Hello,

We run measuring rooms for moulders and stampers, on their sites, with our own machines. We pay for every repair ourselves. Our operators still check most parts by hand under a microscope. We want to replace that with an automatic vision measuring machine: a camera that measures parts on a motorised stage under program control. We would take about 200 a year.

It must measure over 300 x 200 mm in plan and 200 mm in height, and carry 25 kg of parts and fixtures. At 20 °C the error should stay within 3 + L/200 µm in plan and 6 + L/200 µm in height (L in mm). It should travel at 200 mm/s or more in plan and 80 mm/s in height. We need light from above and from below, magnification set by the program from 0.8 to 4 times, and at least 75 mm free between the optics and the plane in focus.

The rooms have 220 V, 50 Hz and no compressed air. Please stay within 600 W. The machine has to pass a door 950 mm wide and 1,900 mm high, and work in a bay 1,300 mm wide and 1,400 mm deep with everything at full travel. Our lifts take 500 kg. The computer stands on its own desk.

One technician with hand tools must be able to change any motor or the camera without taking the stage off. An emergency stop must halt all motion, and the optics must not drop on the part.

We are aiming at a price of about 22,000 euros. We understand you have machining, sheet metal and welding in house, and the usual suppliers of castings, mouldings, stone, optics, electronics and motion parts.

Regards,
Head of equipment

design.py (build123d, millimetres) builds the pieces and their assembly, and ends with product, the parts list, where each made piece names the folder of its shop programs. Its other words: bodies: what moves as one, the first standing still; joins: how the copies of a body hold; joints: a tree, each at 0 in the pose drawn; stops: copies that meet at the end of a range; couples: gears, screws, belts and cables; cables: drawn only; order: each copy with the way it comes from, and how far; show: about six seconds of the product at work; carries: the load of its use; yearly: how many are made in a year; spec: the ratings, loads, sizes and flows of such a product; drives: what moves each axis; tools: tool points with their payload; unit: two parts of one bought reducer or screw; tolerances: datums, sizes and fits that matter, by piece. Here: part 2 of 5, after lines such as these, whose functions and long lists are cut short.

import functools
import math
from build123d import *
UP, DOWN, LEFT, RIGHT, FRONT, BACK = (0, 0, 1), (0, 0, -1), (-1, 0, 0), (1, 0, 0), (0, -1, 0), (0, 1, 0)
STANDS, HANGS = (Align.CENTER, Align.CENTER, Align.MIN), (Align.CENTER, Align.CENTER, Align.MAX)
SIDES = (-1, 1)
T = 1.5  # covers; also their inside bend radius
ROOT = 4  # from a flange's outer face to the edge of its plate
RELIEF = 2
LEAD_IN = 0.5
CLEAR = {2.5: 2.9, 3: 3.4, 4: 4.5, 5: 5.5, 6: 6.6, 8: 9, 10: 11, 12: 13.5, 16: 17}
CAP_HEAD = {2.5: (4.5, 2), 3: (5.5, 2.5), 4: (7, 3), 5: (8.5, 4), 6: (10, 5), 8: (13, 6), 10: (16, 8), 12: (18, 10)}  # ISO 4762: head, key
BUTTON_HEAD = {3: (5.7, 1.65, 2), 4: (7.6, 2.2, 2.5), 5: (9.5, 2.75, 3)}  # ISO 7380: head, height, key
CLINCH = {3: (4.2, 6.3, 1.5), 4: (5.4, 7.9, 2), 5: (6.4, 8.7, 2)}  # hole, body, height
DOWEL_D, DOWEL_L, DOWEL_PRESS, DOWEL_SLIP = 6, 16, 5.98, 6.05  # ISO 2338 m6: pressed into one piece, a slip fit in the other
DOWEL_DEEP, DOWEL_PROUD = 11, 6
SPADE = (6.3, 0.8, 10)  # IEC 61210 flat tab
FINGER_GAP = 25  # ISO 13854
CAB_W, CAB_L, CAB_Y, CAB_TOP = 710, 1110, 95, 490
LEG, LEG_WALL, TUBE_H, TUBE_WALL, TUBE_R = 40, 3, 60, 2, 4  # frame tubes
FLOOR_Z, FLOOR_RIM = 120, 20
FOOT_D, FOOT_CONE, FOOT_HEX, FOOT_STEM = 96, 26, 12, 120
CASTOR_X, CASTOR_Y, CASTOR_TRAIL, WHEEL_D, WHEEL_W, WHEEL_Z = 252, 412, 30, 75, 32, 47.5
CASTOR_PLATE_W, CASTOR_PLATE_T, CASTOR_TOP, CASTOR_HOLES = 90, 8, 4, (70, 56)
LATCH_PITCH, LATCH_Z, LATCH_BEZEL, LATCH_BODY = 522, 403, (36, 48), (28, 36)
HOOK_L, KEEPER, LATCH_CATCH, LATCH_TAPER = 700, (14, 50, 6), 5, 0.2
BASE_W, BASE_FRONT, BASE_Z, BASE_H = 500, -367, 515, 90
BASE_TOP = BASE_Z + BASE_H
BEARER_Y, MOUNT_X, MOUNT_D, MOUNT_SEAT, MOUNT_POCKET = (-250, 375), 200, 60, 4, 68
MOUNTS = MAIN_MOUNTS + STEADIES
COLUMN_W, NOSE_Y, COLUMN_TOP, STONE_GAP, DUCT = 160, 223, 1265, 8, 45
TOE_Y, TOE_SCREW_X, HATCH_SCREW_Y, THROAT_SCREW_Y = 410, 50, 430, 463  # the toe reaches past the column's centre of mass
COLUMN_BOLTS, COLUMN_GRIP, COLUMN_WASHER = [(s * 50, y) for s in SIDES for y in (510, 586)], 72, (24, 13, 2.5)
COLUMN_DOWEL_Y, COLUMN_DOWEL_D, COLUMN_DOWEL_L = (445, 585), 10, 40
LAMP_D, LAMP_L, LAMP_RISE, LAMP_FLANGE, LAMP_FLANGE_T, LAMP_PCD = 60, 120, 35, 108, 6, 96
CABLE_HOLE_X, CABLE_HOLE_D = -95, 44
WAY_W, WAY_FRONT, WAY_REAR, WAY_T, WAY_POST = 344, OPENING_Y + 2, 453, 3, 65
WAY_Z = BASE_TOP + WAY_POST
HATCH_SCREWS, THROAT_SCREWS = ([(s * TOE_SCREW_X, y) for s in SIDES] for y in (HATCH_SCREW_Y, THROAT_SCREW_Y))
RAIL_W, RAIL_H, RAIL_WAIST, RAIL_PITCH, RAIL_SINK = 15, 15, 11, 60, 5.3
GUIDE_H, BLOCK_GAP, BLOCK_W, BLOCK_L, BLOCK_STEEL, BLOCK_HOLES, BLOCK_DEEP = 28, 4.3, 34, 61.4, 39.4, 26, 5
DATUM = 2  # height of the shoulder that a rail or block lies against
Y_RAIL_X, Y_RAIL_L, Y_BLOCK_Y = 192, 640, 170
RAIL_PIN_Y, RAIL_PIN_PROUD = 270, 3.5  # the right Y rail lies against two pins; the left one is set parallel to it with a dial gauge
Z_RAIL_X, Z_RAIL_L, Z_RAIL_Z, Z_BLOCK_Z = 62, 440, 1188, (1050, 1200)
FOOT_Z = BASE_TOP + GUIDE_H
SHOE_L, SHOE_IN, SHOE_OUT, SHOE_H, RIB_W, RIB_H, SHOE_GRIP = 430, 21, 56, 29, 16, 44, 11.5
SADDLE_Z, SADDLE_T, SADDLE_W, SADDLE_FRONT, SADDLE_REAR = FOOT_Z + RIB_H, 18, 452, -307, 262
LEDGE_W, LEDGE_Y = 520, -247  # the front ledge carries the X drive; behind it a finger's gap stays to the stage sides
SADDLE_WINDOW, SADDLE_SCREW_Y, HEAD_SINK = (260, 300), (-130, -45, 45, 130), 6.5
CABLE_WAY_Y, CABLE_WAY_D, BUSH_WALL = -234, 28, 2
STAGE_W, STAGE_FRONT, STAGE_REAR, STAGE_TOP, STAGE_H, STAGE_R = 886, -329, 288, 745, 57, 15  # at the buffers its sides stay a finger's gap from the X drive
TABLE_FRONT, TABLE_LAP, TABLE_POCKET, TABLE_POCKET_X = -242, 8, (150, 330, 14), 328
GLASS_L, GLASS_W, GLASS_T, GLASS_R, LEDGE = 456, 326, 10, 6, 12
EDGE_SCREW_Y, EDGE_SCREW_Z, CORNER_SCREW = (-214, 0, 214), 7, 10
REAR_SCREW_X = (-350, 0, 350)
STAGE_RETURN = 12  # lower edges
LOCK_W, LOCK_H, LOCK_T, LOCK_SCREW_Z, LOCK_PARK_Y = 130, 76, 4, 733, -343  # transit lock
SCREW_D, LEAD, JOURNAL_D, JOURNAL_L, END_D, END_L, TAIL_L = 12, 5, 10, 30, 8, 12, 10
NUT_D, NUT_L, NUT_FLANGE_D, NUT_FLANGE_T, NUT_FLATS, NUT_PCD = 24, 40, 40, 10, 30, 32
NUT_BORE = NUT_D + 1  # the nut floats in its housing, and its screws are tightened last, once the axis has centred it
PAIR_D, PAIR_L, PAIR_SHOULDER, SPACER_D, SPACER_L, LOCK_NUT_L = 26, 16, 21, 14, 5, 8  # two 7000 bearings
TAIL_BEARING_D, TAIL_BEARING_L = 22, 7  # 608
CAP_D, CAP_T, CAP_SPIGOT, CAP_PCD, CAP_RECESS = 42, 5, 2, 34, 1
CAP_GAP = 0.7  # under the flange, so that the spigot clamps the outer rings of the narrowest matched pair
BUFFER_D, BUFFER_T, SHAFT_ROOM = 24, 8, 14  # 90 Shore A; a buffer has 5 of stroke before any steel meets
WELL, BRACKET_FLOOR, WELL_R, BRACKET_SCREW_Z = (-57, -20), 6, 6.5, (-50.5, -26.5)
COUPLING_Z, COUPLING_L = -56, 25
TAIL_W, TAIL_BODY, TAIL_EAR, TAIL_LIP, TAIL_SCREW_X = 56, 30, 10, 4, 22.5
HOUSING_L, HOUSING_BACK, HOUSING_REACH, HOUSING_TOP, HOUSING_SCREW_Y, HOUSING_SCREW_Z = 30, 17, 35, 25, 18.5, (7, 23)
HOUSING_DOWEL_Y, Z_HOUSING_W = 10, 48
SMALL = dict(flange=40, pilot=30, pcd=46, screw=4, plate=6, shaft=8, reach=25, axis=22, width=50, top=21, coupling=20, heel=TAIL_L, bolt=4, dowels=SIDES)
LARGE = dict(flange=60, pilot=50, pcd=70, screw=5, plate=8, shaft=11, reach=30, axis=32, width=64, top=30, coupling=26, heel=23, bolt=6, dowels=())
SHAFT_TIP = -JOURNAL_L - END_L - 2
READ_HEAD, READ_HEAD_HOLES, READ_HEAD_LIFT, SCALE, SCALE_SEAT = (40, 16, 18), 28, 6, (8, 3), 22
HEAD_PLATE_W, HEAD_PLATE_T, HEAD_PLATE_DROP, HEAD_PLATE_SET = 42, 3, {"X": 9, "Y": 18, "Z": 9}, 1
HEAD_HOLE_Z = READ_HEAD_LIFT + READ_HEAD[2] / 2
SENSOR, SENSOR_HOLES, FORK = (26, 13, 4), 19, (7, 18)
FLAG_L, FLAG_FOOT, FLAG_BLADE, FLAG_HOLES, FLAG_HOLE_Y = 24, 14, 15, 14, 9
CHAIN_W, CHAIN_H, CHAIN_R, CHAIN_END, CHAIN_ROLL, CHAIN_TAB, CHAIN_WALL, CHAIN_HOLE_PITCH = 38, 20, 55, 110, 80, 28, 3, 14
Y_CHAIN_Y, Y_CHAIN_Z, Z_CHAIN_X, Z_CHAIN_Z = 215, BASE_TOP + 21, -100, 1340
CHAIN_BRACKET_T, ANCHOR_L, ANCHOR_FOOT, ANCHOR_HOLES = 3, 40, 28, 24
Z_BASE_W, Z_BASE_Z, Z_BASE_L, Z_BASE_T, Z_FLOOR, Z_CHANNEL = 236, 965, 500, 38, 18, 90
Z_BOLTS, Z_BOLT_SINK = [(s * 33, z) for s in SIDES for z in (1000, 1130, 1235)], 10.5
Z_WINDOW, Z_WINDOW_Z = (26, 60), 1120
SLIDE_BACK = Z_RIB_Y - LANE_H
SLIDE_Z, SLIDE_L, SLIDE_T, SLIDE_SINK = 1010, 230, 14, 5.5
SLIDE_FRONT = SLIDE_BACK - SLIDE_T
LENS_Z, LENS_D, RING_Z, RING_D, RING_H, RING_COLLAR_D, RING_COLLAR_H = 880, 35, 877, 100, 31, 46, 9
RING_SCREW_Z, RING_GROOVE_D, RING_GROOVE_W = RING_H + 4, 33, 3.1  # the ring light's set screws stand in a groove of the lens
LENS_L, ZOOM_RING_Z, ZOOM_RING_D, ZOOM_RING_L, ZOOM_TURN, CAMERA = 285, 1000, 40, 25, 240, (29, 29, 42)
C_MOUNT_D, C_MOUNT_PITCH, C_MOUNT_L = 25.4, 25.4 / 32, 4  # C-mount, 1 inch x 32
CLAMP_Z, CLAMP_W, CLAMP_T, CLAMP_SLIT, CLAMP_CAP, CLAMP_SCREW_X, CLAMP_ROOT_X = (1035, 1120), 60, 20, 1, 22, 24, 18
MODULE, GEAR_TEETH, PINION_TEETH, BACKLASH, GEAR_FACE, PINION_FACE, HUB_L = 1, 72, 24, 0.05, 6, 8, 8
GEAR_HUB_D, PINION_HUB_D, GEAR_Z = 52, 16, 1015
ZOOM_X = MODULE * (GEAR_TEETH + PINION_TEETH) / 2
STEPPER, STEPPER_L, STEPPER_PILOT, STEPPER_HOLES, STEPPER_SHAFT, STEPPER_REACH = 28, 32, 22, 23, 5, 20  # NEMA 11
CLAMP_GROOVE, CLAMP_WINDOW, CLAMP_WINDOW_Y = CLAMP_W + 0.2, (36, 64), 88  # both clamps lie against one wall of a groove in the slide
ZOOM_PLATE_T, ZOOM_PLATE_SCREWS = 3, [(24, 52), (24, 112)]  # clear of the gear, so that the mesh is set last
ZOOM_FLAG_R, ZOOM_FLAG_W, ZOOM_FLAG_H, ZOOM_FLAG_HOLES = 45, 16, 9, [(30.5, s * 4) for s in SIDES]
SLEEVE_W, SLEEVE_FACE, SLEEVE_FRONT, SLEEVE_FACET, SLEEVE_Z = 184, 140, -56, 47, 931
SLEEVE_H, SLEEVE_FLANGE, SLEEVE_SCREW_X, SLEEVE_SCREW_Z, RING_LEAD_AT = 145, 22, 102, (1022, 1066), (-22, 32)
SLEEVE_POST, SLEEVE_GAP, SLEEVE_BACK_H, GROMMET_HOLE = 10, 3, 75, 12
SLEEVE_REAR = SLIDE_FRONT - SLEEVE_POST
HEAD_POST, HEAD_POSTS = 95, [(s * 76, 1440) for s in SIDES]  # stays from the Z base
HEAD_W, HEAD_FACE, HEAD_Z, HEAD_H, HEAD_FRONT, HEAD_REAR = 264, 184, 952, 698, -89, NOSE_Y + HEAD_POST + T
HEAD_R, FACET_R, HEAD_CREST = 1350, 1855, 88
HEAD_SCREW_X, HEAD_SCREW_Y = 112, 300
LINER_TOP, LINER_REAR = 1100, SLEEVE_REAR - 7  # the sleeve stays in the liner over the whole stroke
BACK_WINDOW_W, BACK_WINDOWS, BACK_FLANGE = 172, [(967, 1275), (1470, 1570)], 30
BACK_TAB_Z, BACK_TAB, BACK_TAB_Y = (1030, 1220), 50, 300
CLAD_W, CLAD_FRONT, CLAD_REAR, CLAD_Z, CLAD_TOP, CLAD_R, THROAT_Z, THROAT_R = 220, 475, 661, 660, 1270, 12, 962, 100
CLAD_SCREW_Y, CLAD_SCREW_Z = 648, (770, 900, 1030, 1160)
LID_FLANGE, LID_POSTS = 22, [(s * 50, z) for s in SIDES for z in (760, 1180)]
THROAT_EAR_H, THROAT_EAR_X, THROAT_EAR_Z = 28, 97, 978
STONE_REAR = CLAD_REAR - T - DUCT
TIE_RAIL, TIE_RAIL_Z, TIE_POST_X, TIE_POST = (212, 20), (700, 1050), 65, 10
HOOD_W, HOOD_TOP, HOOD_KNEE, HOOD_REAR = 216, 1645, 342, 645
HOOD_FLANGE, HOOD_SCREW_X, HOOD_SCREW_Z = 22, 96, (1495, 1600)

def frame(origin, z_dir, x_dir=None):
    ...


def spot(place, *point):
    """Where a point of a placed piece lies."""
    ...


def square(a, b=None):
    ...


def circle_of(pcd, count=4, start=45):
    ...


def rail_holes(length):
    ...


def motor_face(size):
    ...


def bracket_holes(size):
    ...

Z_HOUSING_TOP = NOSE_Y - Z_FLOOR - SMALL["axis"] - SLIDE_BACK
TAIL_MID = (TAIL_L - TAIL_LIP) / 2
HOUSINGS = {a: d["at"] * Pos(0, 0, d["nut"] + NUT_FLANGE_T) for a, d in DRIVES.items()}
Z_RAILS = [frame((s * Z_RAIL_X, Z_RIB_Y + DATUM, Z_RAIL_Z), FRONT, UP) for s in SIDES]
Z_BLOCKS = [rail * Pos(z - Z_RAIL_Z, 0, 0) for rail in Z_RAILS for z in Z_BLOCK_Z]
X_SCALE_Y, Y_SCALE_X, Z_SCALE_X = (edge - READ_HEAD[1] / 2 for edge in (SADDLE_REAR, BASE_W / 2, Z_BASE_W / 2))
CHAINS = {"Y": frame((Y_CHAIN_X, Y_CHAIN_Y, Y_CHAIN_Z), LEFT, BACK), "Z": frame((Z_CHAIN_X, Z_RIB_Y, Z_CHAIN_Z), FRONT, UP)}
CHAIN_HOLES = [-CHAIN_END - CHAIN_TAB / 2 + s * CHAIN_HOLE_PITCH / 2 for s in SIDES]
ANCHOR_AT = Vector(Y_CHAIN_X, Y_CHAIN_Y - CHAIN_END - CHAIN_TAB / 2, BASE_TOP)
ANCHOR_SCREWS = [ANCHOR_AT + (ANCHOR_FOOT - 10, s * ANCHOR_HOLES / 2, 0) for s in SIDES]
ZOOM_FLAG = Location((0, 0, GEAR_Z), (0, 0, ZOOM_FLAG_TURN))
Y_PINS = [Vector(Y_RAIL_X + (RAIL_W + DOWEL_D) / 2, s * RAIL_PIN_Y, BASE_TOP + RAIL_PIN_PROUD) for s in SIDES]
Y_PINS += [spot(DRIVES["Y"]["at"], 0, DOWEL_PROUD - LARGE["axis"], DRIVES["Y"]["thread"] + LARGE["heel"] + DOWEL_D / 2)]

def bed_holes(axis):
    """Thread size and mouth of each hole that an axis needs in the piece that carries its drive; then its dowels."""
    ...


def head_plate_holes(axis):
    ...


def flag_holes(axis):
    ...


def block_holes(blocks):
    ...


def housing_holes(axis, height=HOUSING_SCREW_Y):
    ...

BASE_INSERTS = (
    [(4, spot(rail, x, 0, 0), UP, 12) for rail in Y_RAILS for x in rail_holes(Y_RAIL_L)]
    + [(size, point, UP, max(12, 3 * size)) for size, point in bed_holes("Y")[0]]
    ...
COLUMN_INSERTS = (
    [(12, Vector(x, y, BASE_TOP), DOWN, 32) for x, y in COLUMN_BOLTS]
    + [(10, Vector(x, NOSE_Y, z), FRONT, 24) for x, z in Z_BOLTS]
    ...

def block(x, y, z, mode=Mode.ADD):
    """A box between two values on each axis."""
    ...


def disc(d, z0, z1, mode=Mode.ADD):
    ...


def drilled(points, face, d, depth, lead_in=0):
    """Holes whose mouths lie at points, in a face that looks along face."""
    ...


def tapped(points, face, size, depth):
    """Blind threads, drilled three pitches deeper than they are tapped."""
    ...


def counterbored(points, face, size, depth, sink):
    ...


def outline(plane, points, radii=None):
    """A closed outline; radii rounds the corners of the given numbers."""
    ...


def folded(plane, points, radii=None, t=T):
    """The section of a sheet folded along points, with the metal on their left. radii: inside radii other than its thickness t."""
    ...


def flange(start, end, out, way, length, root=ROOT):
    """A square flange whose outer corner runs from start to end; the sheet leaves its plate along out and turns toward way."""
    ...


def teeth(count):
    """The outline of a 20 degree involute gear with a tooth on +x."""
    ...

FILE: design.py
def stage_side(s):
    """The outer face lies on x = 0; s is 1 on the right."""
    front, lap, tab = STAGE_FRONT + T, TABLE_FRONT + TABLE_LAP, 2 * CORNER_SCREW - STAGE_H
    points = [(STAGE_REAR, 0), (lap, 0), (lap, -T), (front, -T), (front, tab + RELIEF), (front + ROOT, tab + RELIEF), (front + ROOT, -STAGE_H), (STAGE_REAR, -STAGE_H)]
    extrude(outline(Plane.YZ, points, {3: STAGE_R - T}), amount=T, dir=(-s, 0, 0))
    flange((0, front, -STAGE_H), (0, front, tab), FRONT, (-s, 0, 0), 17)
    start, end = LEDGE_Y + FINGER_GAP, STAGE_REAR - STAGE_RETURN - RELIEF  # turned in where fingers curl under it
    block((0, -s * T), (start - RELIEF, end + RELIEF), (-STAGE_H, ROOT - STAGE_H), Mode.SUBTRACT)
    flange((0, start, -STAGE_H), (0, end, -STAGE_H), DOWN, (-s, 0, 0), STAGE_RETURN)
    drilled([(-s * CORNER_SCREW, front, CORNER_SCREW - STAGE_H)], FRONT, CLINCH[3][0], T)
    drilled([(0, y, -EDGE_SCREW_Z) for y in EDGE_SCREW_Y], (s, 0, 0), CLEAR[3], T)


def make_stage_side_right():
    with BuildPart() as side:
        stage_side(1)
    return side.part


def make_stage_side_left():
    with BuildPart() as side:
        stage_side(-1)
    return side.part


def make_stage_back():
    with BuildPart() as cover:
        extrude(folded(Plane.YZ, [(-STAGE_RETURN, -STAGE_H), (0, -STAGE_H), (0, 0)]), amount=STAGE_W / 2 - T, both=True)
        drilled([(x, 0, -EDGE_SCREW_Z) for x in REAR_SCREW_X], BACK, CLEAR[3], T)
        drilled([(s * TOE_SCREW_X, 0, LOCK_SCREW_Z - STAGE_TOP) for s in SIDES], BACK, 6, T)
    return cover.part


CAP_HOLES = circle_of(CAP_PCD, start=0)  # between the heads of the ball nut's screws


def motor_bracket(size):
    """A box that holds the servo at one end and the fixed bearings at the other, with a well for the coupling."""
    face, floor, end = motor_face(size), BRACKET_FLOOR - size["axis"], CAP_SPIGOT - CAP_GAP
    screws, dowels = bracket_holes(size)
    with BuildPart() as bracket:
        block((-size["width"] / 2, size["width"] / 2), (-size["axis"], size["top"]), (face, end))
        with BuildSketch(Plane.XZ.offset(-floor)):
            with Locations((0, sum(WELL) / 2)):
                RectangleRounded(size["width"] - 8, WELL[1] - WELL[0], WELL_R)
        extrude(amount=-size["flange"], mode=Mode.SUBTRACT)
        drilled([(0, 0, end)], UP, PAIR_D, end + PAIR_L, LEAD_IN)
        drilled([(0, 0, end)], UP, PAIR_SHOULDER, end - WELL[1])
        drilled([(0, 0, face)], DOWN, size["pilot"], WELL[0] - face + WELL_R, LEAD_IN)
        tapped([(x, y, end) for x, y in CAP_HOLES], UP, 3, 9)
        tapped([(x, y, face) for x, y in circle_of(size["pcd"])], DOWN, size["screw"], size["plate"] + 1.5)
        drilled([(x, floor, z) for x, z in screws], BACK, CLEAR[size["bolt"]], BRACKET_FLOOR)
        if dowels:
            drilled([(x, floor, z) for x, z in dowels], BACK, DOWEL_PRESS, BRACKET_FLOOR)
    return bracket.part


def make_motor_bracket():
    return motor_bracket(SMALL)


def make_y_motor_bracket():
    return motor_bracket(LARGE)


def tail_support(size):
    low, ear, half, heel = -size["axis"], TAIL_EAR - size["axis"], TAIL_BODY / 2, size["heel"]
    points = [(-TAIL_W / 2, low), (TAIL_W / 2, low), (TAIL_W / 2, ear), (half, ear), (half, half), (-half, half), (-half, ear), (-TAIL_W / 2, ear)]
    with BuildPart() as support:
        extrude(outline(Plane.XY.offset(-TAIL_LIP), points, {3: 3.5, 4: 6, 5: 6, 6: 3.5}), amount=TAIL_LIP + heel)
        drilled([(0, 0, heel)], UP, TAIL_BEARING_D, heel + 1, LEAD_IN)  # the bearing floats here
        drilled([(0, 0, heel)], UP, SHAFT_ROOM, heel + TAIL_LIP)
        drilled([(s * TAIL_SCREW_X, ear, TAIL_MID) for s in SIDES], BACK, CLEAR[4], TAIL_EAR)
    return support.part


def make_tail_support():
    return tail_support(SMALL)


def make_y_tail_support():
    return tail_support(LARGE)


def make_nut_housing():
    with BuildPart() as housing:
        block((-HOUSING_BACK, HOUSING_REACH), (-HOUSING_BACK, HOUSING_TOP), (0, HOUSING_L))
        drilled([(0, 0, 0)], DOWN, NUT_BORE, HOUSING_L, LEAD_IN)
        tapped([(x, y, 0) for x, y in circle_of(NUT_PCD)], DOWN, 4, 12)
        drilled([(-HOUSING_BACK, HOUSING_SCREW_Y, z) for z in HOUSING_SCREW_Z], LEFT, CLEAR[5], HOUSING_BACK + HOUSING_REACH)
        drilled([(HOUSING_REACH, HOUSING_DOWEL_Y, z) for z in HOUSING_SCREW_Z], RIGHT, DOWEL_PRESS, DOWEL_DEEP, LEAD_IN)  # the dowels take the thrust
    return housing.part


Z_HOUSING_HOLES = [(s * HOUSING_SCREW_Y, Z_HOUSING_TOP, z) for s in SIDES for z in HOUSING_SCREW_Z]


def make_z_nut_housing():
    with BuildPart() as housing:
        block((-Z_HOUSING_W / 2, Z_HOUSING_W / 2), (-HOUSING_BACK, Z_HOUSING_TOP), (0, HOUSING_L))
        drilled([(0, 0, 0)], DOWN, NUT_BORE, HOUSING_L, LEAD_IN)
        tapped([(x, y, 0) for x, y in circle_of(NUT_PCD)], DOWN, 4, 12)
        tapped(Z_HOUSING_HOLES, BACK, 5, 10)
    return housing.part


CAP_SPIGOT_D = PAIR_D - 0.1


def make_bearing_cap():
    with BuildPart() as cap:
        disc(CAP_D, CAP_SPIGOT, CAP_SPIGOT + CAP_T)
        disc(CAP_SPIGOT_D, 0, CAP_SPIGOT)
        chamfer(cap.edges().group_by(Axis.Z)[0], LEAD_IN)
        drilled([(0, 0, 0)], DOWN, SHAFT_ROOM, CAP_SPIGOT + CAP_T)
        drilled([(0, 0, 0)], DOWN, PAIR_SHOULDER, CAP_RECESS)  # clears the inner ring
        drilled([(x, y, CAP_SPIGOT) for x, y in CAP_HOLES], DOWN, CLEAR[3], CAP_T)
    return cap.part


SPACER_BORE = JOURNAL_D + 0.1


def make_bearing_spacer():
    with BuildPart() as spacer:
        disc(SPACER_D, 0, SPACER_L)
        disc(SPACER_BORE, 0, SPACER_L, Mode.SUBTRACT)
    return spacer.part


def make_buffer():
    with BuildPart() as buffer:
        disc(BUFFER_D, 0, BUFFER_T)
        disc(SHAFT_ROOM, 0, BUFFER_T, Mode.SUBTRACT)
    return buffer.part


def make_limit_flag():
    with BuildPart() as flag:
        extrude(folded(Plane.YZ, [(FLAG_FOOT, 0), (-T / 2, 0), (-T / 2, -FLAG_BLADE)]), amount=FLAG_L / 2, both=True)
        drilled([(s * FLAG_HOLES / 2, FLAG_HOLE_Y, 0) for s in SIDES], UP, CLEAR[3], T)
    return flag.part


def head_plate(drop):
    top, foot = READ_HEAD_LIFT + READ_HEAD[2] - 2, drop + 8
    with BuildPart() as plate:
        with BuildSketch(Plane.XZ):
            with Locations((0, -foot)):
                RectangleRounded(HEAD_PLATE_W, foot + top, 2, align=(Align.CENTER, Align.MIN))
            with Locations(*[(s * READ_HEAD_HOLES / 2, HEAD_HOLE_Z) for s in SIDES]):
                Circle(CLEAR[3] / 2, mode=Mode.SUBTRACT)
            with Locations(*[(s * READ_HEAD_HOLES / 2, -drop) for s in SIDES]):
                SlotCenterToCenter(2 * HEAD_PLATE_SET, CLEAR[4], rotation=90, mode=Mode.SUBTRACT)
        extrude(amount=-HEAD_PLATE_T)
    return plate.part


def make_head_plate():
    return head_plate(HEAD_PLATE_DROP["X"])


def make_y_head_plate():
    return head_plate(HEAD_PLATE_DROP["Y"])


CHAIN_BRACKET_AT = Vector(SHOE_IN - Y_RAIL_X, 0, Y_CHAIN_Z)
CHAIN_BRACKET_HOLES = [Vector(-p.X, p.Y, p.Z) for p in housing_holes("Y")]


def make_chain_bracket():
    front, rear, low, top = -16, Y_CHAIN_Y - CHAIN_END, -10, FOOT_Z + SHOE_H - Y_CHAIN_Z
    with BuildPart() as bracket:
        extrude(outline(Plane.YZ, [(front, low), (rear, low), (rear, top), (front, top)], dict.fromkeys(range(4), 3)), amount=CHAIN_BRACKET_T, dir=RIGHT)
        drilled([p - CHAIN_BRACKET_AT for p in CHAIN_BRACKET_HOLES], LEFT, CLEAR[5], CHAIN_BRACKET_T)
        drilled([(0, Y_CHAIN_Y + x, 0) for x in CHAIN_HOLES], LEFT, CLINCH[4][0], CHAIN_BRACKET_T)
    return bracket.part


def make_chain_anchor():
    high = Y_CHAIN_Z - BASE_TOP
    with BuildPart() as anchor:
        extrude(folded(Plane.XZ, [(0, high + CHAIN_W / 2), (0, 0), (ANCHOR_FOOT, 0)]), amount=ANCHOR_L / 2, both=True)
        drilled([p - ANCHOR_AT for p in ANCHOR_SCREWS], DOWN, CLEAR[4], T)
        drilled([(0, s * CHAIN_HOLE_PITCH / 2, high) for s in SIDES], LEFT, CLINCH[4][0], T)
    return anchor.part


def make_z_base():
    origin = Vector(0, NOSE_Y, Z_BASE_Z)
    holes, dowels = bed_holes("Z")
    with BuildPart() as base:
        block((-Z_BASE_W / 2, Z_BASE_W / 2), (-Z_BASE_T, 0), (0, Z_BASE_L))
        block((-Z_CHANNEL / 2, Z_CHANNEL / 2), (-Z_BASE_T, -Z_FLOOR), (0, Z_BASE_L), Mode.SUBTRACT)
        seat = Z_RAIL_X + RAIL_W / 2  # each rail lies against the outer shoulder
        block((-seat, seat), (-Z_BASE_T, DATUM - Z_BASE_T), (0, Z_BASE_L), Mode.SUBTRACT)
        with BuildSketch(Plane.XZ):  # cable ways
            with Locations(*[(s * Z_CHAIN_X, Z_WINDOW_Z - Z_BASE_Z) for s in SIDES]):
                RectangleRounded(*Z_WINDOW, 9)
        extrude(amount=Z_BASE_T, mode=Mode.SUBTRACT)
        counterbored([(x, -Z_FLOOR, z - Z_BASE_Z) for x, z in Z_BOLTS], FRONT, 10, Z_FLOOR, Z_BOLT_SINK)
        tapped([spot(rail, x, 0, 0) - origin for rail in Z_RAILS for x in rail_holes(Z_RAIL_L)], FRONT, 4, 12)
        drilled([p - origin for size, p in holes if size == 4], FRONT, 4, Z_FLOOR)
        tapped([p - origin for size, p in holes if size == 3], FRONT, 3, 10)
        drilled([p - origin for p in dowels], FRONT, DOWEL_SLIP, DOWEL_DEEP, LEAD_IN)
        tapped([spot(CHAINS["Z"], x, 0, 0) - origin for x in CHAIN_HOLES], FRONT, 4, 12)
        tapped([p - origin for p in head_plate_holes("Z")], RIGHT, 4, 12)
        tapped([(x, 0, z - Z_BASE_Z) for x, z in HEAD_POSTS], BACK, 5, 12)
    return base.part


CLAMP_ROOTS = [(s * CLAMP_ROOT_X, z + CLAMP_T / 2) for s in SIDES for z in CLAMP_Z]


def make_z_slide():
    origin = Vector(0, SLIDE_BACK, SLIDE_Z)
    with BuildPart() as slide:
        with BuildSketch(Plane.XZ):
            RectangleRounded(Z_BASE_W, SLIDE_L, 3, align=(Align.CENTER, Align.MIN))
        extrude(amount=SLIDE_T)
        block((-CLAMP_GROOVE / 2, CLAMP_GROOVE / 2), (-SLIDE_T, DATUM - SLIDE_T), (0, SLIDE_L), Mode.SUBTRACT)
        block((Z_SCALE_X - SCALE[0] / 2, Z_BASE_W / 2), (-DATUM, 0), (0, SLIDE_L), Mode.SUBTRACT)
        counterbored([p - origin - (0, SLIDE_T, 0) for p in block_holes(Z_BLOCKS)], FRONT, 4, SLIDE_T, HEAD_SINK)
        counterbored([spot(HOUSINGS["Z"], *p) - origin - (0, SLIDE_T, 0) for p in Z_HOUSING_HOLES], FRONT, 5, SLIDE_T, SLIDE_SINK)
        counterbored([(x, 0, z - SLIDE_Z) for x, z in CLAMP_ROOTS], BACK, 5, SLIDE_T, SLIDE_SINK)
        drilled([(s * SLEEVE_SCREW_X, -SLIDE_T, z - SLIDE_Z) for s in SIDES for z in SLEEVE_SCREW_Z], FRONT, 4, SLIDE_T)
        drilled([(Z_CHAIN_X, -SLIDE_T, Z_CHAIN_Z + x - SLIDE_Z) for x in CHAIN_HOLES], FRONT, 4, SLIDE_T)
        tapped([p - origin for p in flag_holes("Z")], BACK, 3, 8)
    return slide.part


def make_lens_clamp():
    with BuildPart() as clamp:
        with BuildSketch():
            with Locations((0, CLAMP_SLIT / 2)):
                Rectangle(CLAMP_W, SLIDE_FRONT + DATUM - CLAMP_SLIT / 2, align=(Align.CENTER, Align.MIN))
            Circle(LENS_D / 2, mode=Mode.SUBTRACT)
            with Locations((0, CLAMP_WINDOW_Y)):
                RectangleRounded(*CLAMP_WINDOW, 10, mode=Mode.SUBTRACT)
        extrude(amount=CLAMP_T)
        tapped([(s * CLAMP_SCREW_X, CLAMP_SLIT / 2, CLAMP_T / 2) for s in SIDES], FRONT, 4, 10)
        tapped([(s * CLAMP_ROOT_X, SLIDE_FRONT + DATUM, CLAMP_T / 2) for s in SIDES], BACK, 5, 16)
        tapped([(x, y, 0) for x, y in ZOOM_PLATE_SCREWS] + [(s * SENSOR_HOLES / 2, ZOOM_FLAG_R, 0) for s in SIDES], DOWN, 3, 8)
    return clamp.part


def make_clamp_cap():
    with BuildPart() as cap:
        block((-CLAMP_W / 2, CLAMP_W / 2), (-CLAMP_SLIT / 2 - CLAMP_CAP, -CLAMP_SLIT / 2), (0, CLAMP_T))
        disc(LENS_D, 0, CLAMP_T, Mode.SUBTRACT)
        drilled([(s * CLAMP_SCREW_X, -CLAMP_SLIT / 2, CLAMP_T / 2) for s in SIDES], BACK, CLEAR[4], CLAMP_CAP)
    return cap.part


def make_zoom_plate():
    near, far, inner, (_, first), (_, last) = ZOOM_X - 18, ZOOM_X + 18, CLAMP_WINDOW[0] / 2, *ZOOM_PLATE_SCREWS
    points = [(near, -18), (far, -18), (far, 18), (near + 4, last + 8), (inner, last + 8), (inner, first - 8), (near, 26)]
    with BuildPart() as plate:
        extrude(outline(Plane.XY, points, dict.fromkeys(range(7), 3)), amount=ZOOM_PLATE_T, dir=DOWN)
        drilled([(ZOOM_X, 0, 0)], UP, STEPPER_PILOT + 0.2, ZOOM_PLATE_T)
        drilled([(ZOOM_X + x, y, 0) for x, y in square(STEPPER_HOLES)], UP, 3, ZOOM_PLATE_T)
        drilled([(x, y, 0) for x, y in ZOOM_PLATE_SCREWS], UP, CLEAR[3], ZOOM_PLATE_T)
    return plate.part


GEAR_BORE, PINION_BORE = ZOOM_RING_D + 0.05, STEPPER_SHAFT + 0.02
GEAR_SCREW_WAYS = [(x, y, 0) for x, y in circle_of(2, 2, 135)]
ZOOM_FLAG_SCREWS = [spot(ZOOM_FLAG, x, y, -GEAR_Z) for x, y in ZOOM_FLAG_HOLES]


def make_zoom_gear():
    with BuildPart() as gear:
        extrude(teeth(GEAR_TEETH), amount=GEAR_FACE, dir=UP)
        disc(GEAR_HUB_D, -HUB_L, 0)
        drilled([(0, 0, -HUB_L)], DOWN, GEAR_BORE, HUB_L + GEAR_FACE, LEAD_IN)
        for x, y, _ in GEAR_SCREW_WAYS:
            drilled([(x * GEAR_HUB_D / 2, y * GEAR_HUB_D / 2, -HUB_L / 2)], (x, y, 0), 3, GEAR_HUB_D / 4)
        drilled(ZOOM_FLAG_SCREWS, DOWN, 3, GEAR_FACE)
    return gear.part


def make_zoom_flag():
    rim = ZOOM_FLAG_R + T / 2
    with BuildPart() as flag:
        extrude(folded(Plane.XZ, [(GEAR_HUB_D / 2 + 0.2, -T), (rim, -T), (rim, ZOOM_FLAG_H)]), amount=ZOOM_FLAG_W / 2, both=True)
        drilled([(x, y, 0) for x, y in ZOOM_FLAG_HOLES], UP, CLEAR[3], T)
    return flag.part


def make_zoom_pinion():
    with BuildPart() as pinion:
        extrude(teeth(PINION_TEETH), amount=PINION_FACE, dir=UP)
        disc(PINION_HUB_D, PINION_FACE, PINION_FACE + HUB_L)
        drilled([(0, 0, PINION_FACE + HUB_L)], UP, PINION_BORE, PINION_FACE + HUB_L, LEAD_IN)
        drilled([(PINION_HUB_D / 2, 0, PINION_FACE + HUB_L / 2)], RIGHT, 3, PINION_HUB_D / 2)
    return pinion.part


def sleeve_plan(inset, rear):
    side, face, front = SLEEVE_W / 2 - inset, SLEEVE_FACE / 2 - inset * 0.6, SLEEVE_FRONT + inset
    knee = SLEEVE_FRONT + SLEEVE_FACET + inset * 0.3
    return [(-side, rear), (-side, knee), (-face, front), (face, front), (side, knee), (side, rear)]


def make_sleeve():
    tip = SLEEVE_W / 2 + SLEEVE_FLANGE
    with BuildPart() as sleeve:
        extrude(folded(Plane.XY, [(-tip, SLEEVE_REAR - T), *sleeve_plan(0, SLEEVE_REAR - T), (tip, SLEEVE_REAR - T)]), amount=SLEEVE_H)
        block((-tip, tip), (SLEEVE_REAR - ROOT, SLEEVE_REAR), (0, SLIDE_Z - SLEEVE_Z), Mode.SUBTRACT)
        drilled([(s * SLEEVE_SCREW_X, SLEEVE_REAR, z - SLEEVE_Z) for s in SIDES for z in SLEEVE_SCREW_Z], BACK, 5, T)
    return sleeve.part


def make_sleeve_floor():
    with BuildPart() as floor:
        extrude(outline(Plane.XY, sleeve_plan(T + 0.1, SLEEVE_REAR - ROOT), dict.fromkeys((1, 2, 3, 4), 3)), amount=T)
        side = SLEEVE_W / 2 - T - 0.1
        flange((-side, SLEEVE_REAR, 0), (side, SLEEVE_REAR, 0), BACK, UP, SLEEVE_BACK_H)  # closes the sleeve below the slide
        drilled([(0, 0, T)], UP, LENS_D + 3, T)
        drilled([(*RING_LEAD_AT, T)], UP, GROMMET_HOLE, T)
    return floor.part


# Head shroud: seven sheets that meet at their inner edges and are welded in the open corners
@functools.cache
def head_room():
    side, front = HEAD_W / 2 - T, HEAD_FRONT + T
    with BuildPart() as room:
        block((-side, side), (HEAD_FRONT, HEAD_REAR), (0, HEAD_H))
        with Locations(frame((0, HEAD_FRONT + HEAD_R, HEAD_CREST), RIGHT, BACK)):
            Cylinder(HEAD_R - T, 2 * HEAD_W, mode=Mode.INTERSECT)
        for s in SIDES:
            inward = Vector(-s, 1, 0).normalized()
            with Locations(frame(Vector(s * HEAD_FACE / 2, front, HEAD_CREST) + inward * FACET_R, (s, 1, 0), inward)):
                Cylinder(FACET_R, 8 * HEAD_W, mode=Mode.INTERSECT)
    return room.part


def head_sheet(face):
    with BuildPart() as sheet:
        thicken(face, amount=T)
    return sheet.part


def make_shroud_front():
    return head_sheet(head_room().faces().filter_by(GeomType.CYLINDER).sort_by(Axis.X)[1])


def make_shroud_facet_left():
    return head_sheet(head_room().faces().filter_by(GeomType.CYLINDER).sort_by(Axis.X)[0])


def make_shroud_facet_right():
    return head_sheet(head_room().faces().filter_by(GeomType.CYLINDER).sort_by(Axis.X)[-1])


def make_shroud_side():
    return head_sheet(head_room().faces().filter_by(Axis.X).sort_by(Axis.X)[-1])


def make_shroud_top():
    with BuildPart() as top:
        extrude(head_room().faces().sort_by(Axis.Z)[-1], amount=-T)
        drilled([(s * HEAD_SCREW_X, HEAD_SCREW_Y, HEAD_H) for s in SIDES], UP, 5, T)
    return top.part


def make_shroud_bottom():  # notched, so that the shroud slides on past the sleeve
    with BuildPart() as bottom:
        extrude(head_room().faces().sort_by(Axis.Z)[0], amount=-T)
        extrude(outline(Plane.XY, sleeve_plan(-SLEEVE_GAP, HEAD_REAR + 1), dict.fromkeys((1, 2, 3, 4), 5)), amount=T, mode=Mode.SUBTRACT)
        drilled([(s * HEAD_SCREW_X, HEAD_SCREW_Y, 0) for s in SIDES], DOWN, 5, T)
    return bottom.part


def make_shroud_liner():  # stands round the notch, so that the sleeve passes no edge that a finger could lie over
    with BuildPart() as liner:
        extrude(folded(Plane.XY.offset(T), sleeve_plan(-SLEEVE_GAP - T, LINER_REAR)), amount=LINER_TOP - HEAD_Z - T, dir=UP)
    return liner.part


def make_head_back():  # a tray that carries the shroud and the hood on the column's nose
    side, stone, window, plate = HEAD_W / 2 - T - 0.5, COLUMN_W / 2, BACK_WINDOW_W / 2, (HEAD_REAR - T, HEAD_REAR)
    with BuildPart() as back:
        section = [(SLEEVE_REAR + FINGER_GAP, T), (HEAD_REAR, T), (HEAD_REAR, HEAD_H - T), (HEAD_SCREW_Y - 12, HEAD_H - T)]
        extrude(folded(Plane.YZ, section), amount=side - ROOT, both=True)
        for ends in BACK_WINDOWS:  # for the granite, and for the Z servo's cables
            block((-window, window), plate, [z - HEAD_Z for z in ends], Mode.SUBTRACT)
        block((2 - CLAD_W / 2, CLAD_W / 2 - 2), plate, [Z_WINDOW_Z - HEAD_Z + s * 25 for s in SIDES], Mode.SUBTRACT)
        drilled([(x, HEAD_REAR, z - HEAD_Z) for x, z in HEAD_POSTS], BACK, 6, T)
        for s in SIDES:
            flange((s * side, HEAD_REAR, T + ROOT + RELIEF), (s * side, HEAD_REAR, HEAD_H - T - ROOT - RELIEF), (s, 0, 0), FRONT, BACK_FLANGE)
            for z in BACK_TAB_Z:
                flange((s * stone, HEAD_REAR, z - HEAD_Z - BACK_TAB / 2), (s * stone, HEAD_REAR, z - HEAD_Z + BACK_TAB / 2), (-s, 0, 0), FRONT, BACK_FLANGE, window - stone)
            drilled([(s * stone, BACK_TAB_Y, z - HEAD_Z) for z in BACK_TAB_Z], (-s, 0, 0), 6, T)
        drilled([(s * HEAD_SCREW_X, HEAD_SCREW_Y, T) for s in SIDES], DOWN, CLINCH[4][0], T)
        drilled([(s * HEAD_SCREW_X, HEAD_SCREW_Y, HEAD_H - T) for s in SIDES], UP, CLINCH[4][0], T)
        drilled([(s * HOOD_SCREW_X, HEAD_REAR, z - HEAD_Z) for s in SIDES for z in HOOD_SCREW_Z], BACK, 5, T)
        drilled([(s * THROAT_EAR_X, HEAD_REAR, THROAT_EAR_Z - HEAD_Z) for s in SIDES], BACK, 5, T)
    return back.part


# Column cladding and hood
def make_cladding_side():
    points = [(CLAD_FRONT, CLAD_Z), (CLAD_REAR, CLAD_Z), (CLAD_REAR, CLAD_TOP), (HEAD_REAR, CLAD_TOP), (HEAD_REAR, THROAT_Z), (CLAD_FRONT, THROAT_Z)]
    with BuildPart() as side:
        extrude(outline(Plane.YZ, points, {2: CLAD_R, 5: THROAT_R}), amount=T / 2, both=True)
        drilled([(T / 2, CLAD_SCREW_Y, z) for z in CLAD_SCREW_Z], RIGHT, 4, T)
    return side.part


def make_cladding_throat():  # its foot on the column's toe and its two ears on the head back hold the cladding
    side, window, foot = CLAD_W / 2 - T, BACK_WINDOW_W / 2, WAY_Z + T
    with BuildPart() as throat:
        extrude(folded(Plane.YZ, [(HEAD_REAR, THROAT_Z), (CLAD_FRONT, THROAT_Z), (CLAD_FRONT, foot), (WAY_REAR + 1, foot)], {1: THROAT_R}), amount=side, both=True)
        for s in SIDES:
            block((s * (window - RELIEF), s * side), (HEAD_REAR, HEAD_REAR + ROOT), (THROAT_Z, THROAT_Z + T), Mode.SUBTRACT)
            flange((s * window, HEAD_REAR, THROAT_Z), (s * side, HEAD_REAR, THROAT_Z), FRONT, UP, THROAT_EAR_H)
        drilled([(s * THROAT_EAR_X, HEAD_REAR, THROAT_EAR_Z) for s in SIDES], FRONT, CLINCH[4][0], T)
        drilled([(x, y, foot) for x, y in THROAT_SCREWS], UP, 6, T)
    return throat.part


def make_cladding_lid():  # closes the cable duct
    side, top = CLAD_W / 2 - T, CLAD_TOP - CLAD_R - ROOT
    with BuildPart() as lid:
        extrude(folded(Plane.YZ, [(CLAD_REAR, CLAD_Z), (CLAD_REAR, CLAD_TOP), (CLAD_REAR - LID_FLANGE, CLAD_TOP)], {1: CLAD_R - T}), amount=side, both=True)
        for s in SIDES:
            block((s * (side - ROOT), s * side), (CLAD_REAR - T, CLAD_REAR), (CLAD_Z, top), Mode.SUBTRACT)
            flange((s * side, CLAD_REAR, CLAD_Z), (s * side, CLAD_REAR, top - RELIEF), (s, 0, 0), FRONT, LID_FLANGE)
            drilled([(s * side, CLAD_SCREW_Y, z) for z in CLAD_SCREW_Z], (s, 0, 0), CLINCH[3][0], T)
        drilled([(x, CLAD_REAR, z) for x, z in LID_POSTS], BACK, 6, T)
    return lid.part


def make_tie_rail():  # the cables in the duct are tied to it
    with BuildPart() as rail:
        with BuildSketch(Plane.XZ):
            RectangleRounded(*TIE_RAIL, 3)
            with GridLocations(2 * TIE_POST_X, 1, 2, 1):
                Circle(CLEAR[4] / 2, mode=Mode.SUBTRACT)
            with Locations(*[(s * x, 0) for s in SIDES for x in (18, 36, 84, 99)]):
                SlotOverall(8, 3, rotation=90, mode=Mode.SUBTRACT)
        extrude(amount=-T)
    return rail.part

def make_hood_slope():
    with BuildPart() as slope:
        extrude(folded(Plane.YZ, [(HOOD_REAR - 1, CLAD_TOP + 1.2), (HOOD_KNEE, HOOD_TOP), (HEAD_REAR, HOOD_TOP)]), amount=HOOD_W / 2 - T, both=True)
    return slope.part


def hood_side(s):
    """The outer face lies on x = 0, and the lower edge slips inside the cladding; s is 1 on the right."""
    front, low, heel = HEAD_REAR + ROOT, CLAD_TOP - 10, CLAD_REAR - LID_FLANGE - 1
    points = [(front, low), (heel, low), (heel, CLAD_TOP), (HOOD_REAR, CLAD_TOP), (HOOD_KNEE, HOOD_TOP), (front, HOOD_TOP)]
    extrude(outline(Plane.YZ, points, {4: 2 * T}), amount=T, dir=(-s, 0, 0))
    flange((0, HEAD_REAR, low), (0, HEAD_REAR, HOOD_TOP - RELIEF), FRONT, (-s, 0, 0), HOOD_FLANGE)
    drilled([(s * (HOOD_SCREW_X - HOOD_W / 2), HEAD_REAR, z) for z in HOOD_SCREW_Z], FRONT, CLINCH[4][0], T)


def make_hood_side_right():
    with BuildPart() as side:
        hood_side(1)
    return side.part


def make_hood_side_left():
    with BuildPart() as side:
        hood_side(-1)
    return side.part


# Bought: granite, which a stone works saws, drills and laps to drawing; its bonded inserts and dowel bushes are drawn as plain holes
def inserts(listed, origin):
    for size, face, depth in dict.fromkeys((size, face, depth) for size, _, face, depth in listed):
        drilled([p - origin for s, p, f, d in listed if (s, f, d) == (size, face, depth)], face, size, depth)


def make_granite_base():
    origin = Vector(0, 0, BASE_Z)
    with BuildPart() as base:
        block((-BASE_W / 2, BASE_W / 2), (BASE_FRONT, STONE_REAR), (0, BASE_H))
        chamfer(base.edges(), 2)
        drilled([(0, 0, BASE_H)], UP, LAMP_D + 1, BASE_H, 1)
        drilled([(CABLE_HOLE_X, 0, BASE_H)], UP, CABLE_HOLE_D, BASE_H, 2)
        drilled([(x, y, 0) for x, y in MOUNTS], DOWN, MOUNT_POCKET, MOUNT_SEAT, 1)
        drilled([(x, y, 0) for x, y in COLUMN_BOLTS], DOWN, CLEAR[12], BASE_H)
        drilled([(x, y, 0) for x, y in COLUMN_BOLTS], DOWN, COLUMN_WASHER[0] + 2, BASE_H - COLUMN_GRIP)
        drilled([(p.X, p.Y, BASE_H) for p in Y_PINS], UP, DOWEL_PRESS, DOWEL_L - RAIL_PIN_PROUD + 1, LEAD_IN)
        drilled([(0, y, BASE_H) for y in COLUMN_DOWEL_Y], UP, COLUMN_DOWEL_D - 0.02, COLUMN_DOWEL_L / 2 + 1, LEAD_IN)
        inserts(BASE_INSERTS, origin)
    return base.part


def make_granite_column():  # its dowel bushes are bonded with the column set square on its base
    front, chin, top = CLAD_FRONT + STONE_GAP, THROAT_Z + STONE_GAP - BASE_TOP, COLUMN_TOP - BASE_TOP
    points = [(TOE_Y, 0), (STONE_REAR, 0), (STONE_REAR, top), (NOSE_Y, top), (NOSE_Y, chin), (front, chin), (front, WAY_POST), (TOE_Y, WAY_POST)]
    with BuildPart() as column:
        extrude(outline(Plane.YZ, points, {2: 4, 5: THROAT_R + STONE_GAP, 6: 5}), amount=COLUMN_W / 2, both=True)
        drilled([(0, y, 0) for y in COLUMN_DOWEL_Y], DOWN, COLUMN_DOWEL_D + 0.04, COLUMN_DOWEL_L / 2 + 2, 1)
        inserts(COLUMN_INSERTS, Vector(0, 0, BASE_TOP))
    return column.part


def make_stage_glass():
    with BuildPart() as glass:
        with BuildSketch():
            RectangleRounded(GLASS_L, GLASS_W, GLASS_R)
        extrude(amount=-GLASS_T)
        chamfer(glass.edges().group_by(Axis.Z)[-1], LEAD_IN)
    return glass.part


# Bought: fasteners
def hexagon(flats, z0, z1, mode=Mode.ADD):
    with BuildSketch(Plane.XY.offset(z0)) as sketch:
        RegularPolygon(flats / 2, 6, major_radius=False)
    extrude(sketch.sketch, amount=z1 - z0, mode=mode)


@functools.cache
def make_screw(standard, d, length):
    with BuildPart() as screw:
        disc(d, -length, 0)
        if standard == "ISO4762":
            head, key = CAP_HEAD[d]
            disc(head, 0, d)
            chamfer(screw.edges().group_by(Axis.Z)[-1], d / 12)
            hexagon(key, d / 2, d, Mode.SUBTRACT)
        elif standard == "ISO7380":
            head, high, key = BUTTON_HEAD[d]
            with BuildSketch(Plane.XZ):
                with BuildLine():
                    Polyline((0.7 * key, high), (0, high), (0, 0), (head / 2, 0), (head / 2, 0.15 * high))
                    RadiusArc((head / 2, 0.15 * high), (0.7 * key, high), -0.6 * head)
                make_face()
            revolve(axis=Axis.Z)
            hexagon(key, 0.35 * high, high, Mode.SUBTRACT)
        else:
            hexagon(d / 2, -d / 2, 0, Mode.SUBTRACT)
    return screw.part


@functools.cache
def make_clinch_nut(d):
    shank, body, high = CLINCH[d]
    with BuildPart() as nut:
        disc(body, 0, high)
        disc(shank, -0.9, 0)
        disc(d, -0.9, high, Mode.SUBTRACT)
    return nut.part


def make_sleeve_part(outside, bore, length):
    """A clinch standoff, a washer or a bearing ring."""
    with BuildPart() as ring:
        disc(outside, 0, length)
        disc(bore, 0, length, Mode.SUBTRACT)
    return ring.part


def make_nut(d, flats, high):
    with BuildPart() as nut:
        hexagon(flats, 0, high)
        disc(d, 0, high, Mode.SUBTRACT)
    return nut.part


def make_lock_nut():
    with BuildPart() as nut:
        hexagon(7, 0, 3.2)
        disc(6.6, 3.2, 5)
        disc(4, 0, 5, Mode.SUBTRACT)
    return nut.part


def make_earth_spade():
    wide, thick, high = SPADE
    with BuildPart() as spade:
        Box(wide, thick, high, align=STANDS)
        block((-4, 4), (-thick, 14), (0, thick))
    return spade.part


def post_depth(d, length):
    return min(3 * d, length - 2)


def make_post(d, flats, length):
    """A hexagon standoff with a stud below and a tapped hole above."""
    with BuildPart() as post:
        hexagon(flats, 0, length)
        disc(d, -2 * d, 0)
        disc(d, length - post_depth(d, length), length, Mode.SUBTRACT)
    return post.part


def make_grommet():
    with BuildPart() as grommet:
        disc(GROMMET_HOLE + 4, -T, 2 * T)
        fillet(grommet.edges().filter_by(GeomType.CIRCLE), 1)
        disc(GROMMET_HOLE + 5, 0, T, Mode.SUBTRACT)
        disc(GROMMET_HOLE, 0, T)
        disc(GROMMET_HOLE - 4, -T, 2 * T, Mode.SUBTRACT)
    return grommet.part


def make_cable_bush():
    with BuildPart() as bush:
        disc(CABLE_WAY_D, -SADDLE_T, 0)
        disc(CABLE_WAY_D + 2 * BUSH_WALL, 0, 1)
        disc(CABLE_WAY_D - 2 * BUSH_WALL, -SADDLE_T, 1, Mode.SUBTRACT)
    return bush.part


GLAND_L = 25


def make_gland():  # M16 x 1.5
    with BuildPart() as gland:
        disc(21.2, 5.5, GLAND_L)
        fillet(gland.edges().group_by(Axis.Z)[-1], 5)
        disc(15.2, 3.5, 5.5)
        hexagon(19, 0, 3.5)
        disc(16, -8, 0)
        disc(10, -8, GLAND_L, Mode.SUBTRACT)
    return gland.part


def make_dowel(d=DOWEL_D, length=DOWEL_L):
    with BuildPart() as dowel:
        disc(d, 0, length)
        chamfer(dowel.edges().filter_by(GeomType.CIRCLE), LEAD_IN)
    return dowel.part


# Bought: feet, castors and latches
def make_levelling_foot():
    with BuildPart() as foot:
        profile = [(0, 0), (FOOT_D / 2 - 2, 0), (FOOT_D / 2, 2), (FOOT_D / 2, 6), (13, FOOT_CONE), (0, FOOT_CONE)]
        revolve(outline(Plane.XZ, profile), axis=Axis.Z)
        hexagon(22, FOOT_CONE, FOOT_CONE + FOOT_HEX)
        disc(16, FOOT_CONE, FOOT_STEM)
    return foot.part


def make_granite_mount():
    with BuildPart() as mount:
        disc(MOUNT_D, -10, 0)
        chamfer(mount.edges().group_by(Axis.Z)[-1], 1)
        hexagon(24, -19, -10)
        disc(16, -64, -10)
    return mount.part


CASTOR_Z = FLOOR_Z - CASTOR_PLATE_T


def make_castor_fork():
    axle, cheek = WHEEL_Z - CASTOR_Z, WHEEL_W / 2 + 1
    side = [(-26, -18), (-20, axle + 12), (CASTOR_TRAIL - 4, axle - 11), (CASTOR_TRAIL + 13, axle - 8), (26, -18)]
    with BuildPart() as fork:
        with BuildSketch():
            RectangleRounded(CASTOR_HOLES[0] + 20, CASTOR_HOLES[1] + 20, 8)
            with Locations(*square(*CASTOR_HOLES)):
                Circle(CLEAR[8] / 2, mode=Mode.SUBTRACT)
        extrude(amount=-CASTOR_TOP)
        disc(60, -20, -CASTOR_TOP)
        for s in SIDES:
            extrude(outline(Plane.YZ.offset(s * cheek), side, {2: 10, 3: 10}), amount=3, dir=(s, 0, 0))
        with Locations(frame((0, CASTOR_TRAIL, axle), RIGHT)):
            Cylinder(5, 2 * cheek + 12)
    return fork.part


def make_castor_wheel():
    with BuildPart() as wheel:
        disc(WHEEL_D, -WHEEL_W / 2, WHEEL_W / 2)
        fillet(wheel.edges().filter_by(GeomType.CIRCLE), 6)
        disc(10.1, -WHEEL_W / 2, WHEEL_W / 2, Mode.SUBTRACT)
    return wheel.part


def make_latch():
    """A flush slam latch, whose sprung bolt catches behind its keeper; z points out of the door and y up."""
    w, h, grip = LATCH_BODY[0] / 2, LATCH_BODY[1] / 2, T + KEEPER[0]
    edge = CAB_TOP - TUBE_H - KEEPER[2] - LATCH_Z
    with BuildPart() as latch:
        with BuildSketch():
            RectangleRounded(*LATCH_BEZEL, 2)
        extrude(amount=2)
        extrude(outline(Plane.YZ, [(-h, 0), (-h, -3), (12 - h, -grip - 12), (h, -grip - 12), (h, 0)]), amount=w, both=True)
        block((-w - 0.6, w + 0.6), (-8, 8), (-T - 3, -T))  # spring barbs
        block((-12, -4), (-14, 16), (-8, 2), Mode.SUBTRACT)  # finger recess
        block((6, 11), (-8, 16), (-2, 2), Mode.SUBTRACT)
        face = [(y, -grip - LATCH_TAPER * (y - edge)) for y in (edge + LATCH_CATCH, h)]  # takes up the play at the keeper
        extrude(outline(Plane.YZ, [(h, -grip - 10), (edge - 1, -grip - 10), (edge + LATCH_CATCH, -grip - 2), *face]), amount=8, both=True)
    return latch.part


# Bought: guides, screws, servos and sensors
def rail_section(play):
    w, n, h = RAIL_W / 2 + play, RAIL_WAIST / 2 + play, RAIL_H
    half = [(w, -play), (w, 0.45 * h), (n, 0.58 * h), (n, 0.68 * h), (w, 0.8 * h), (w, 0.95 * h + play), (w - 0.05 * h, h + play)]
    return outline(Plane.YZ, half + [(-y, z) for y, z in half[::-1]])


def make_rail(length):
    with BuildPart() as rail:
        extrude(rail_section(0), amount=length / 2, both=True)
        counterbored([(x, 0, RAIL_H) for x in rail_holes(length)], UP, 4, RAIL_H, RAIL_SINK)
    return rail.part


@functools.cache
def make_guide_block():
    with BuildPart() as carriage:
        block((-BLOCK_STEEL / 2, BLOCK_STEEL / 2), (-BLOCK_W / 2, BLOCK_W / 2), (BLOCK_GAP, GUIDE_H))
        chamfer(carriage.edges().filter_by(Axis.X).group_by(Axis.Z)[-1], LEAD_IN)
        block((-BLOCK_L / 2, BLOCK_L / 2), (0.5 - BLOCK_W / 2, BLOCK_W / 2 - 0.5), (BLOCK_GAP, GUIDE_H - 1.2))  # end caps with wipers
        extrude(rail_section(0.03), amount=BLOCK_L / 2, both=True, mode=Mode.SUBTRACT)
        drilled([(x, y, GUIDE_H) for x, y in square(BLOCK_HOLES)], UP, 4, BLOCK_DEEP)
    return carriage.part


def make_ball_screw(thread):
    with BuildPart() as screw:
        disc(SCREW_D, 0, thread)
        disc(JOURNAL_D, -JOURNAL_L, 0)
        disc(END_D, -JOURNAL_L - END_L, thread + TAIL_L)
        ends = screw.edges().filter_by(GeomType.CIRCLE).sort_by(Axis.Z)
        chamfer([ends[0], ends[-1]], LEAD_IN)
        disc(END_D, thread + TAIL_BEARING_L, thread + TAIL_BEARING_L + 0.9, Mode.SUBTRACT)  # DIN 471 groove
        disc(7.6, thread, thread + TAIL_L - 1)
    return screw.part


def make_ball_nut():
    with BuildPart() as nut:
        disc(NUT_FLANGE_D, -NUT_FLANGE_T, 0)
        block((-NUT_FLANGE_D, NUT_FLANGE_D), (-NUT_FLATS / 2, NUT_FLATS / 2), (-NUT_FLANGE_T, 0), Mode.INTERSECT)
        disc(NUT_D - 0.02, 0, NUT_L - NUT_FLANGE_T)
        chamfer(nut.edges().group_by(Axis.Z)[-1], 0.8)
        disc(SCREW_D, -NUT_FLANGE_T, NUT_L, Mode.SUBTRACT)
        drilled([(x, y, 0) for x, y in circle_of(NUT_PCD)], UP, CLEAR[4], NUT_FLANGE_T)
    return nut.part


def make_circlip():
    with BuildPart() as clip:
        disc(10.6, 0, 0.8)
        block((-3.3, 3.3), (3.5, 7), (0, 0.8))
        disc(7.6, 0, 0.8, Mode.SUBTRACT)
        block((-0.5, 0.5), (0, 7), (0, 0.8), Mode.SUBTRACT)
    return clip.part


def coupling_screws(size):
    return [(size["coupling"] / 2 - 3.4, 3, z) for z in (4, COUPLING_L - 4)]


def coupling_threads(size):
    return [thread(2.5, (x, -0.5, z), (x, -6, z)) for x, _, z in coupling_screws(size)]


def make_coupling(size):
    d, middle = size["coupling"], SHAFT_TIP + 1 - COUPLING_Z
    with BuildPart() as coupling:
        disc(d, 0, middle - 3)
        disc(d, middle + 3, COUPLING_L)
        disc(d - 4, 0, COUPLING_L)
        disc(d, middle - 1, middle + 1)  # disc pack
        disc(size["shaft"], 0, middle, Mode.SUBTRACT)
        disc(END_D, middle, COUPLING_L, Mode.SUBTRACT)
        for z0, z1 in ((0, middle - 3), (middle + 3, COUPLING_L)):
            block((0, d), (-0.5, 0.5), (z0, z1), Mode.SUBTRACT)
        drilled(coupling_screws(size), BACK, CLEAR[2.5], 3)
        drilled(coupling_screws(size), BACK, 2.5, d)
        drilled(coupling_screws(size), FRONT, 4.8, d)
    return coupling.part


PLUG_Z, PLUG_Y, PLUG = (-42, -60), (-8, 8), 12  # a servo's power and encoder plugs


def make_servo(size, length, hand):
    """The flange lies on z = 0; hand is the side of its plugs."""
    half = size["flange"] / 2
    with BuildPart() as servo:
        with BuildSketch():
            RectangleRounded(2 * half, 2 * half, 2)
        extrude(amount=-length)
        for x, y in circle_of(size["pcd"]):
            room = CAP_HEAD[size["screw"]][0] / 2 + 0.3
            block((x - math.copysign(room, x), 2 * x), (y - math.copysign(room, y), 2 * y), (-length, -size["plate"]), Mode.SUBTRACT)
        drilled([(x, y, 0) for x, y in circle_of(size["pcd"])], UP, CLEAR[size["screw"]], size["plate"])
        disc(size["pilot"] - 0.02, 0, 2.5)
        for y, z in zip(PLUG_Y, PLUG_Z):
            block((hand * half, hand * (half + PLUG + 1)), (y - 5, y + 5), (z - PLUG / 2, z + PLUG / 2))
        disc(size["shaft"] + 0.05, -40, 2.5, Mode.SUBTRACT)
        disc(size["flange"] / 2 + 0.1, -40, -5, Mode.SUBTRACT)
    return servo.part


def make_servo_rotor(size):
    with BuildPart() as rotor:
        disc(size["shaft"], -6, size["reach"])
        chamfer(rotor.edges().group_by(Axis.Z)[-1], LEAD_IN)
        disc(size["flange"] / 2, -39.95, -5.05)
    return rotor.part


def make_scale(length):
    with BuildPart() as scale_bar:
        Box(length, *SCALE, align=HANGS)
    return scale_bar.part


def make_read_head():
    with BuildPart() as head:
        with Locations((0, 0, READ_HEAD_LIFT)):
            Box(*READ_HEAD, align=STANDS)
        chamfer(head.edges().filter_by(Axis.Z), 1.5)
        drilled([(s * READ_HEAD_HOLES / 2, READ_HEAD[1] / 2, HEAD_HOLE_Z) for s in SIDES], BACK, 3, 8)
        drilled([(0, 0, READ_HEAD_LIFT + READ_HEAD[2])], UP, 8, 0.5)
    return head.part


def make_limit_sensor():
    with BuildPart() as sensor:
        Box(*SENSOR, align=STANDS)
        Box(FORK[0], SENSOR[1], FORK[1], align=STANDS)
        block((-FORK[0], FORK[0]), (-2.5, 2.5), (9, FORK[1]), Mode.SUBTRACT)
        drilled([(s * SENSOR_HOLES / 2, 0, SENSOR[2]) for s in SIDES], UP, CLEAR[3], SENSOR[2])
    return sensor.part


def make_chain_end():
    """An end bracket of a cable chain, with the links that stay straight over the whole travel."""
    straight, side = (-CHAIN_END, -CHAIN_ROLL), CHAIN_W / 2
    with BuildPart() as chain:
        block(straight, (-side, side), (0, CHAIN_H))
        block(straight, (CHAIN_WALL - side, side - CHAIN_WALL), (CHAIN_WALL, CHAIN_H - CHAIN_WALL), Mode.SUBTRACT)
        with Locations((sum(straight) / 2, 0, CHAIN_H / 2)):  # gap between the cross bars
            Box(12, CHAIN_W - 2 * CHAIN_WALL, CHAIN_H, mode=Mode.SUBTRACT)
        block((-CHAIN_END - CHAIN_TAB, -CHAIN_END), (-side, side), (0, CHAIN_WALL))
        drilled([(x, 0, CHAIN_WALL) for x in CHAIN_HOLES], UP, CLEAR[4], CHAIN_WALL)
    return chain.part


# Bought: optics
def make_zoom_lens():
    ring = ZOOM_RING_Z - LENS_Z
    with BuildPart() as lens:
        disc(LENS_D, 0, LENS_L)
        chamfer(lens.edges().filter_by(GeomType.CIRCLE), 1)
        disc(LENS_D + 1, ring - 0.05, ring + ZOOM_RING_L + 0.05, Mode.SUBTRACT)
        disc(LENS_D - 3, ring - 1, ring + ZOOM_RING_L + 1)
        groove = RING_Z + RING_SCREW_Z - LENS_Z
        disc(LENS_D + 1, groove - RING_GROOVE_W / 2, groove + RING_GROOVE_W / 2, Mode.SUBTRACT)
        disc(RING_GROOVE_D, groove - RING_GROOVE_W, groove + RING_GROOVE_W)
        disc(C_MOUNT_D, LENS_L, LENS_L + C_MOUNT_L)
        disc(24, 0, 3, Mode.SUBTRACT)
        disc(18, LENS_L - 6, LENS_L + C_MOUNT_L, Mode.SUBTRACT)
    return lens.part


def make_camera():
    with BuildPart() as camera:
        Box(*CAMERA, align=STANDS)
        chamfer(camera.edges().filter_by(Axis.Z), 1.5)
        disc(C_MOUNT_D, 0, C_MOUNT_L + 1, Mode.SUBTRACT)
        disc(16, 0, 17.5, Mode.SUBTRACT)  # to the sensor
        block((-13, 2), (-7, 7), (CAMERA[2], CAMERA[2] + 10))  # RJ45
        block((4, 12), (-4, 4), (CAMERA[2], CAMERA[2] + 10))  # 12 V
    return camera.part


RING_SCREW_WAYS = [(x, y, 0) for x, y in circle_of(2, 3, 30)]


def make_ring_light():
    bore, top = LENS_D / 2 + 0.05, RING_H + RING_COLLAR_H
    rows = [(RING_D / 2 - 3 - 5.5 * k, 2 * k) for k in range(5)]  # seats of the five rings of LEDs
    seats = [p for r, z in rows for p in ((r, z), (r - 1, z + 2))]
    profile = [(RING_D / 2, 0), (RING_D / 2, RING_H), (RING_COLLAR_D / 2, RING_H), (RING_COLLAR_D / 2, top - 1), (RING_COLLAR_D / 2 - 1, top),
               (bore + LEAD_IN, top), (bore, top - LEAD_IN), (bore, 10), *seats[::-1]]
    with BuildPart() as ring:
        revolve(outline(Plane.XZ, profile, {1: 1}), axis=Axis.Z)
        for x, y, _ in RING_SCREW_WAYS:
            drilled([(x * RING_COLLAR_D / 2, y * RING_COLLAR_D / 2, RING_SCREW_Z)], (x, y, 0), 3, RING_COLLAR_D / 4)
    return ring.part


def make_lower_lamp():
    with BuildPart() as lamp:
        disc(LAMP_D, LAMP_RISE - LAMP_L, LAMP_RISE)
        disc(LAMP_FLANGE, 0, LAMP_FLANGE_T)
        disc(LAMP_D - 10, LAMP_RISE - 4, LAMP_RISE, Mode.SUBTRACT)  # collimator
        drilled([(x, y, LAMP_FLANGE_T) for x, y in circle_of(LAMP_PCD, 3, 90)], UP, CLEAR[4], LAMP_FLANGE_T)
    return lamp.part
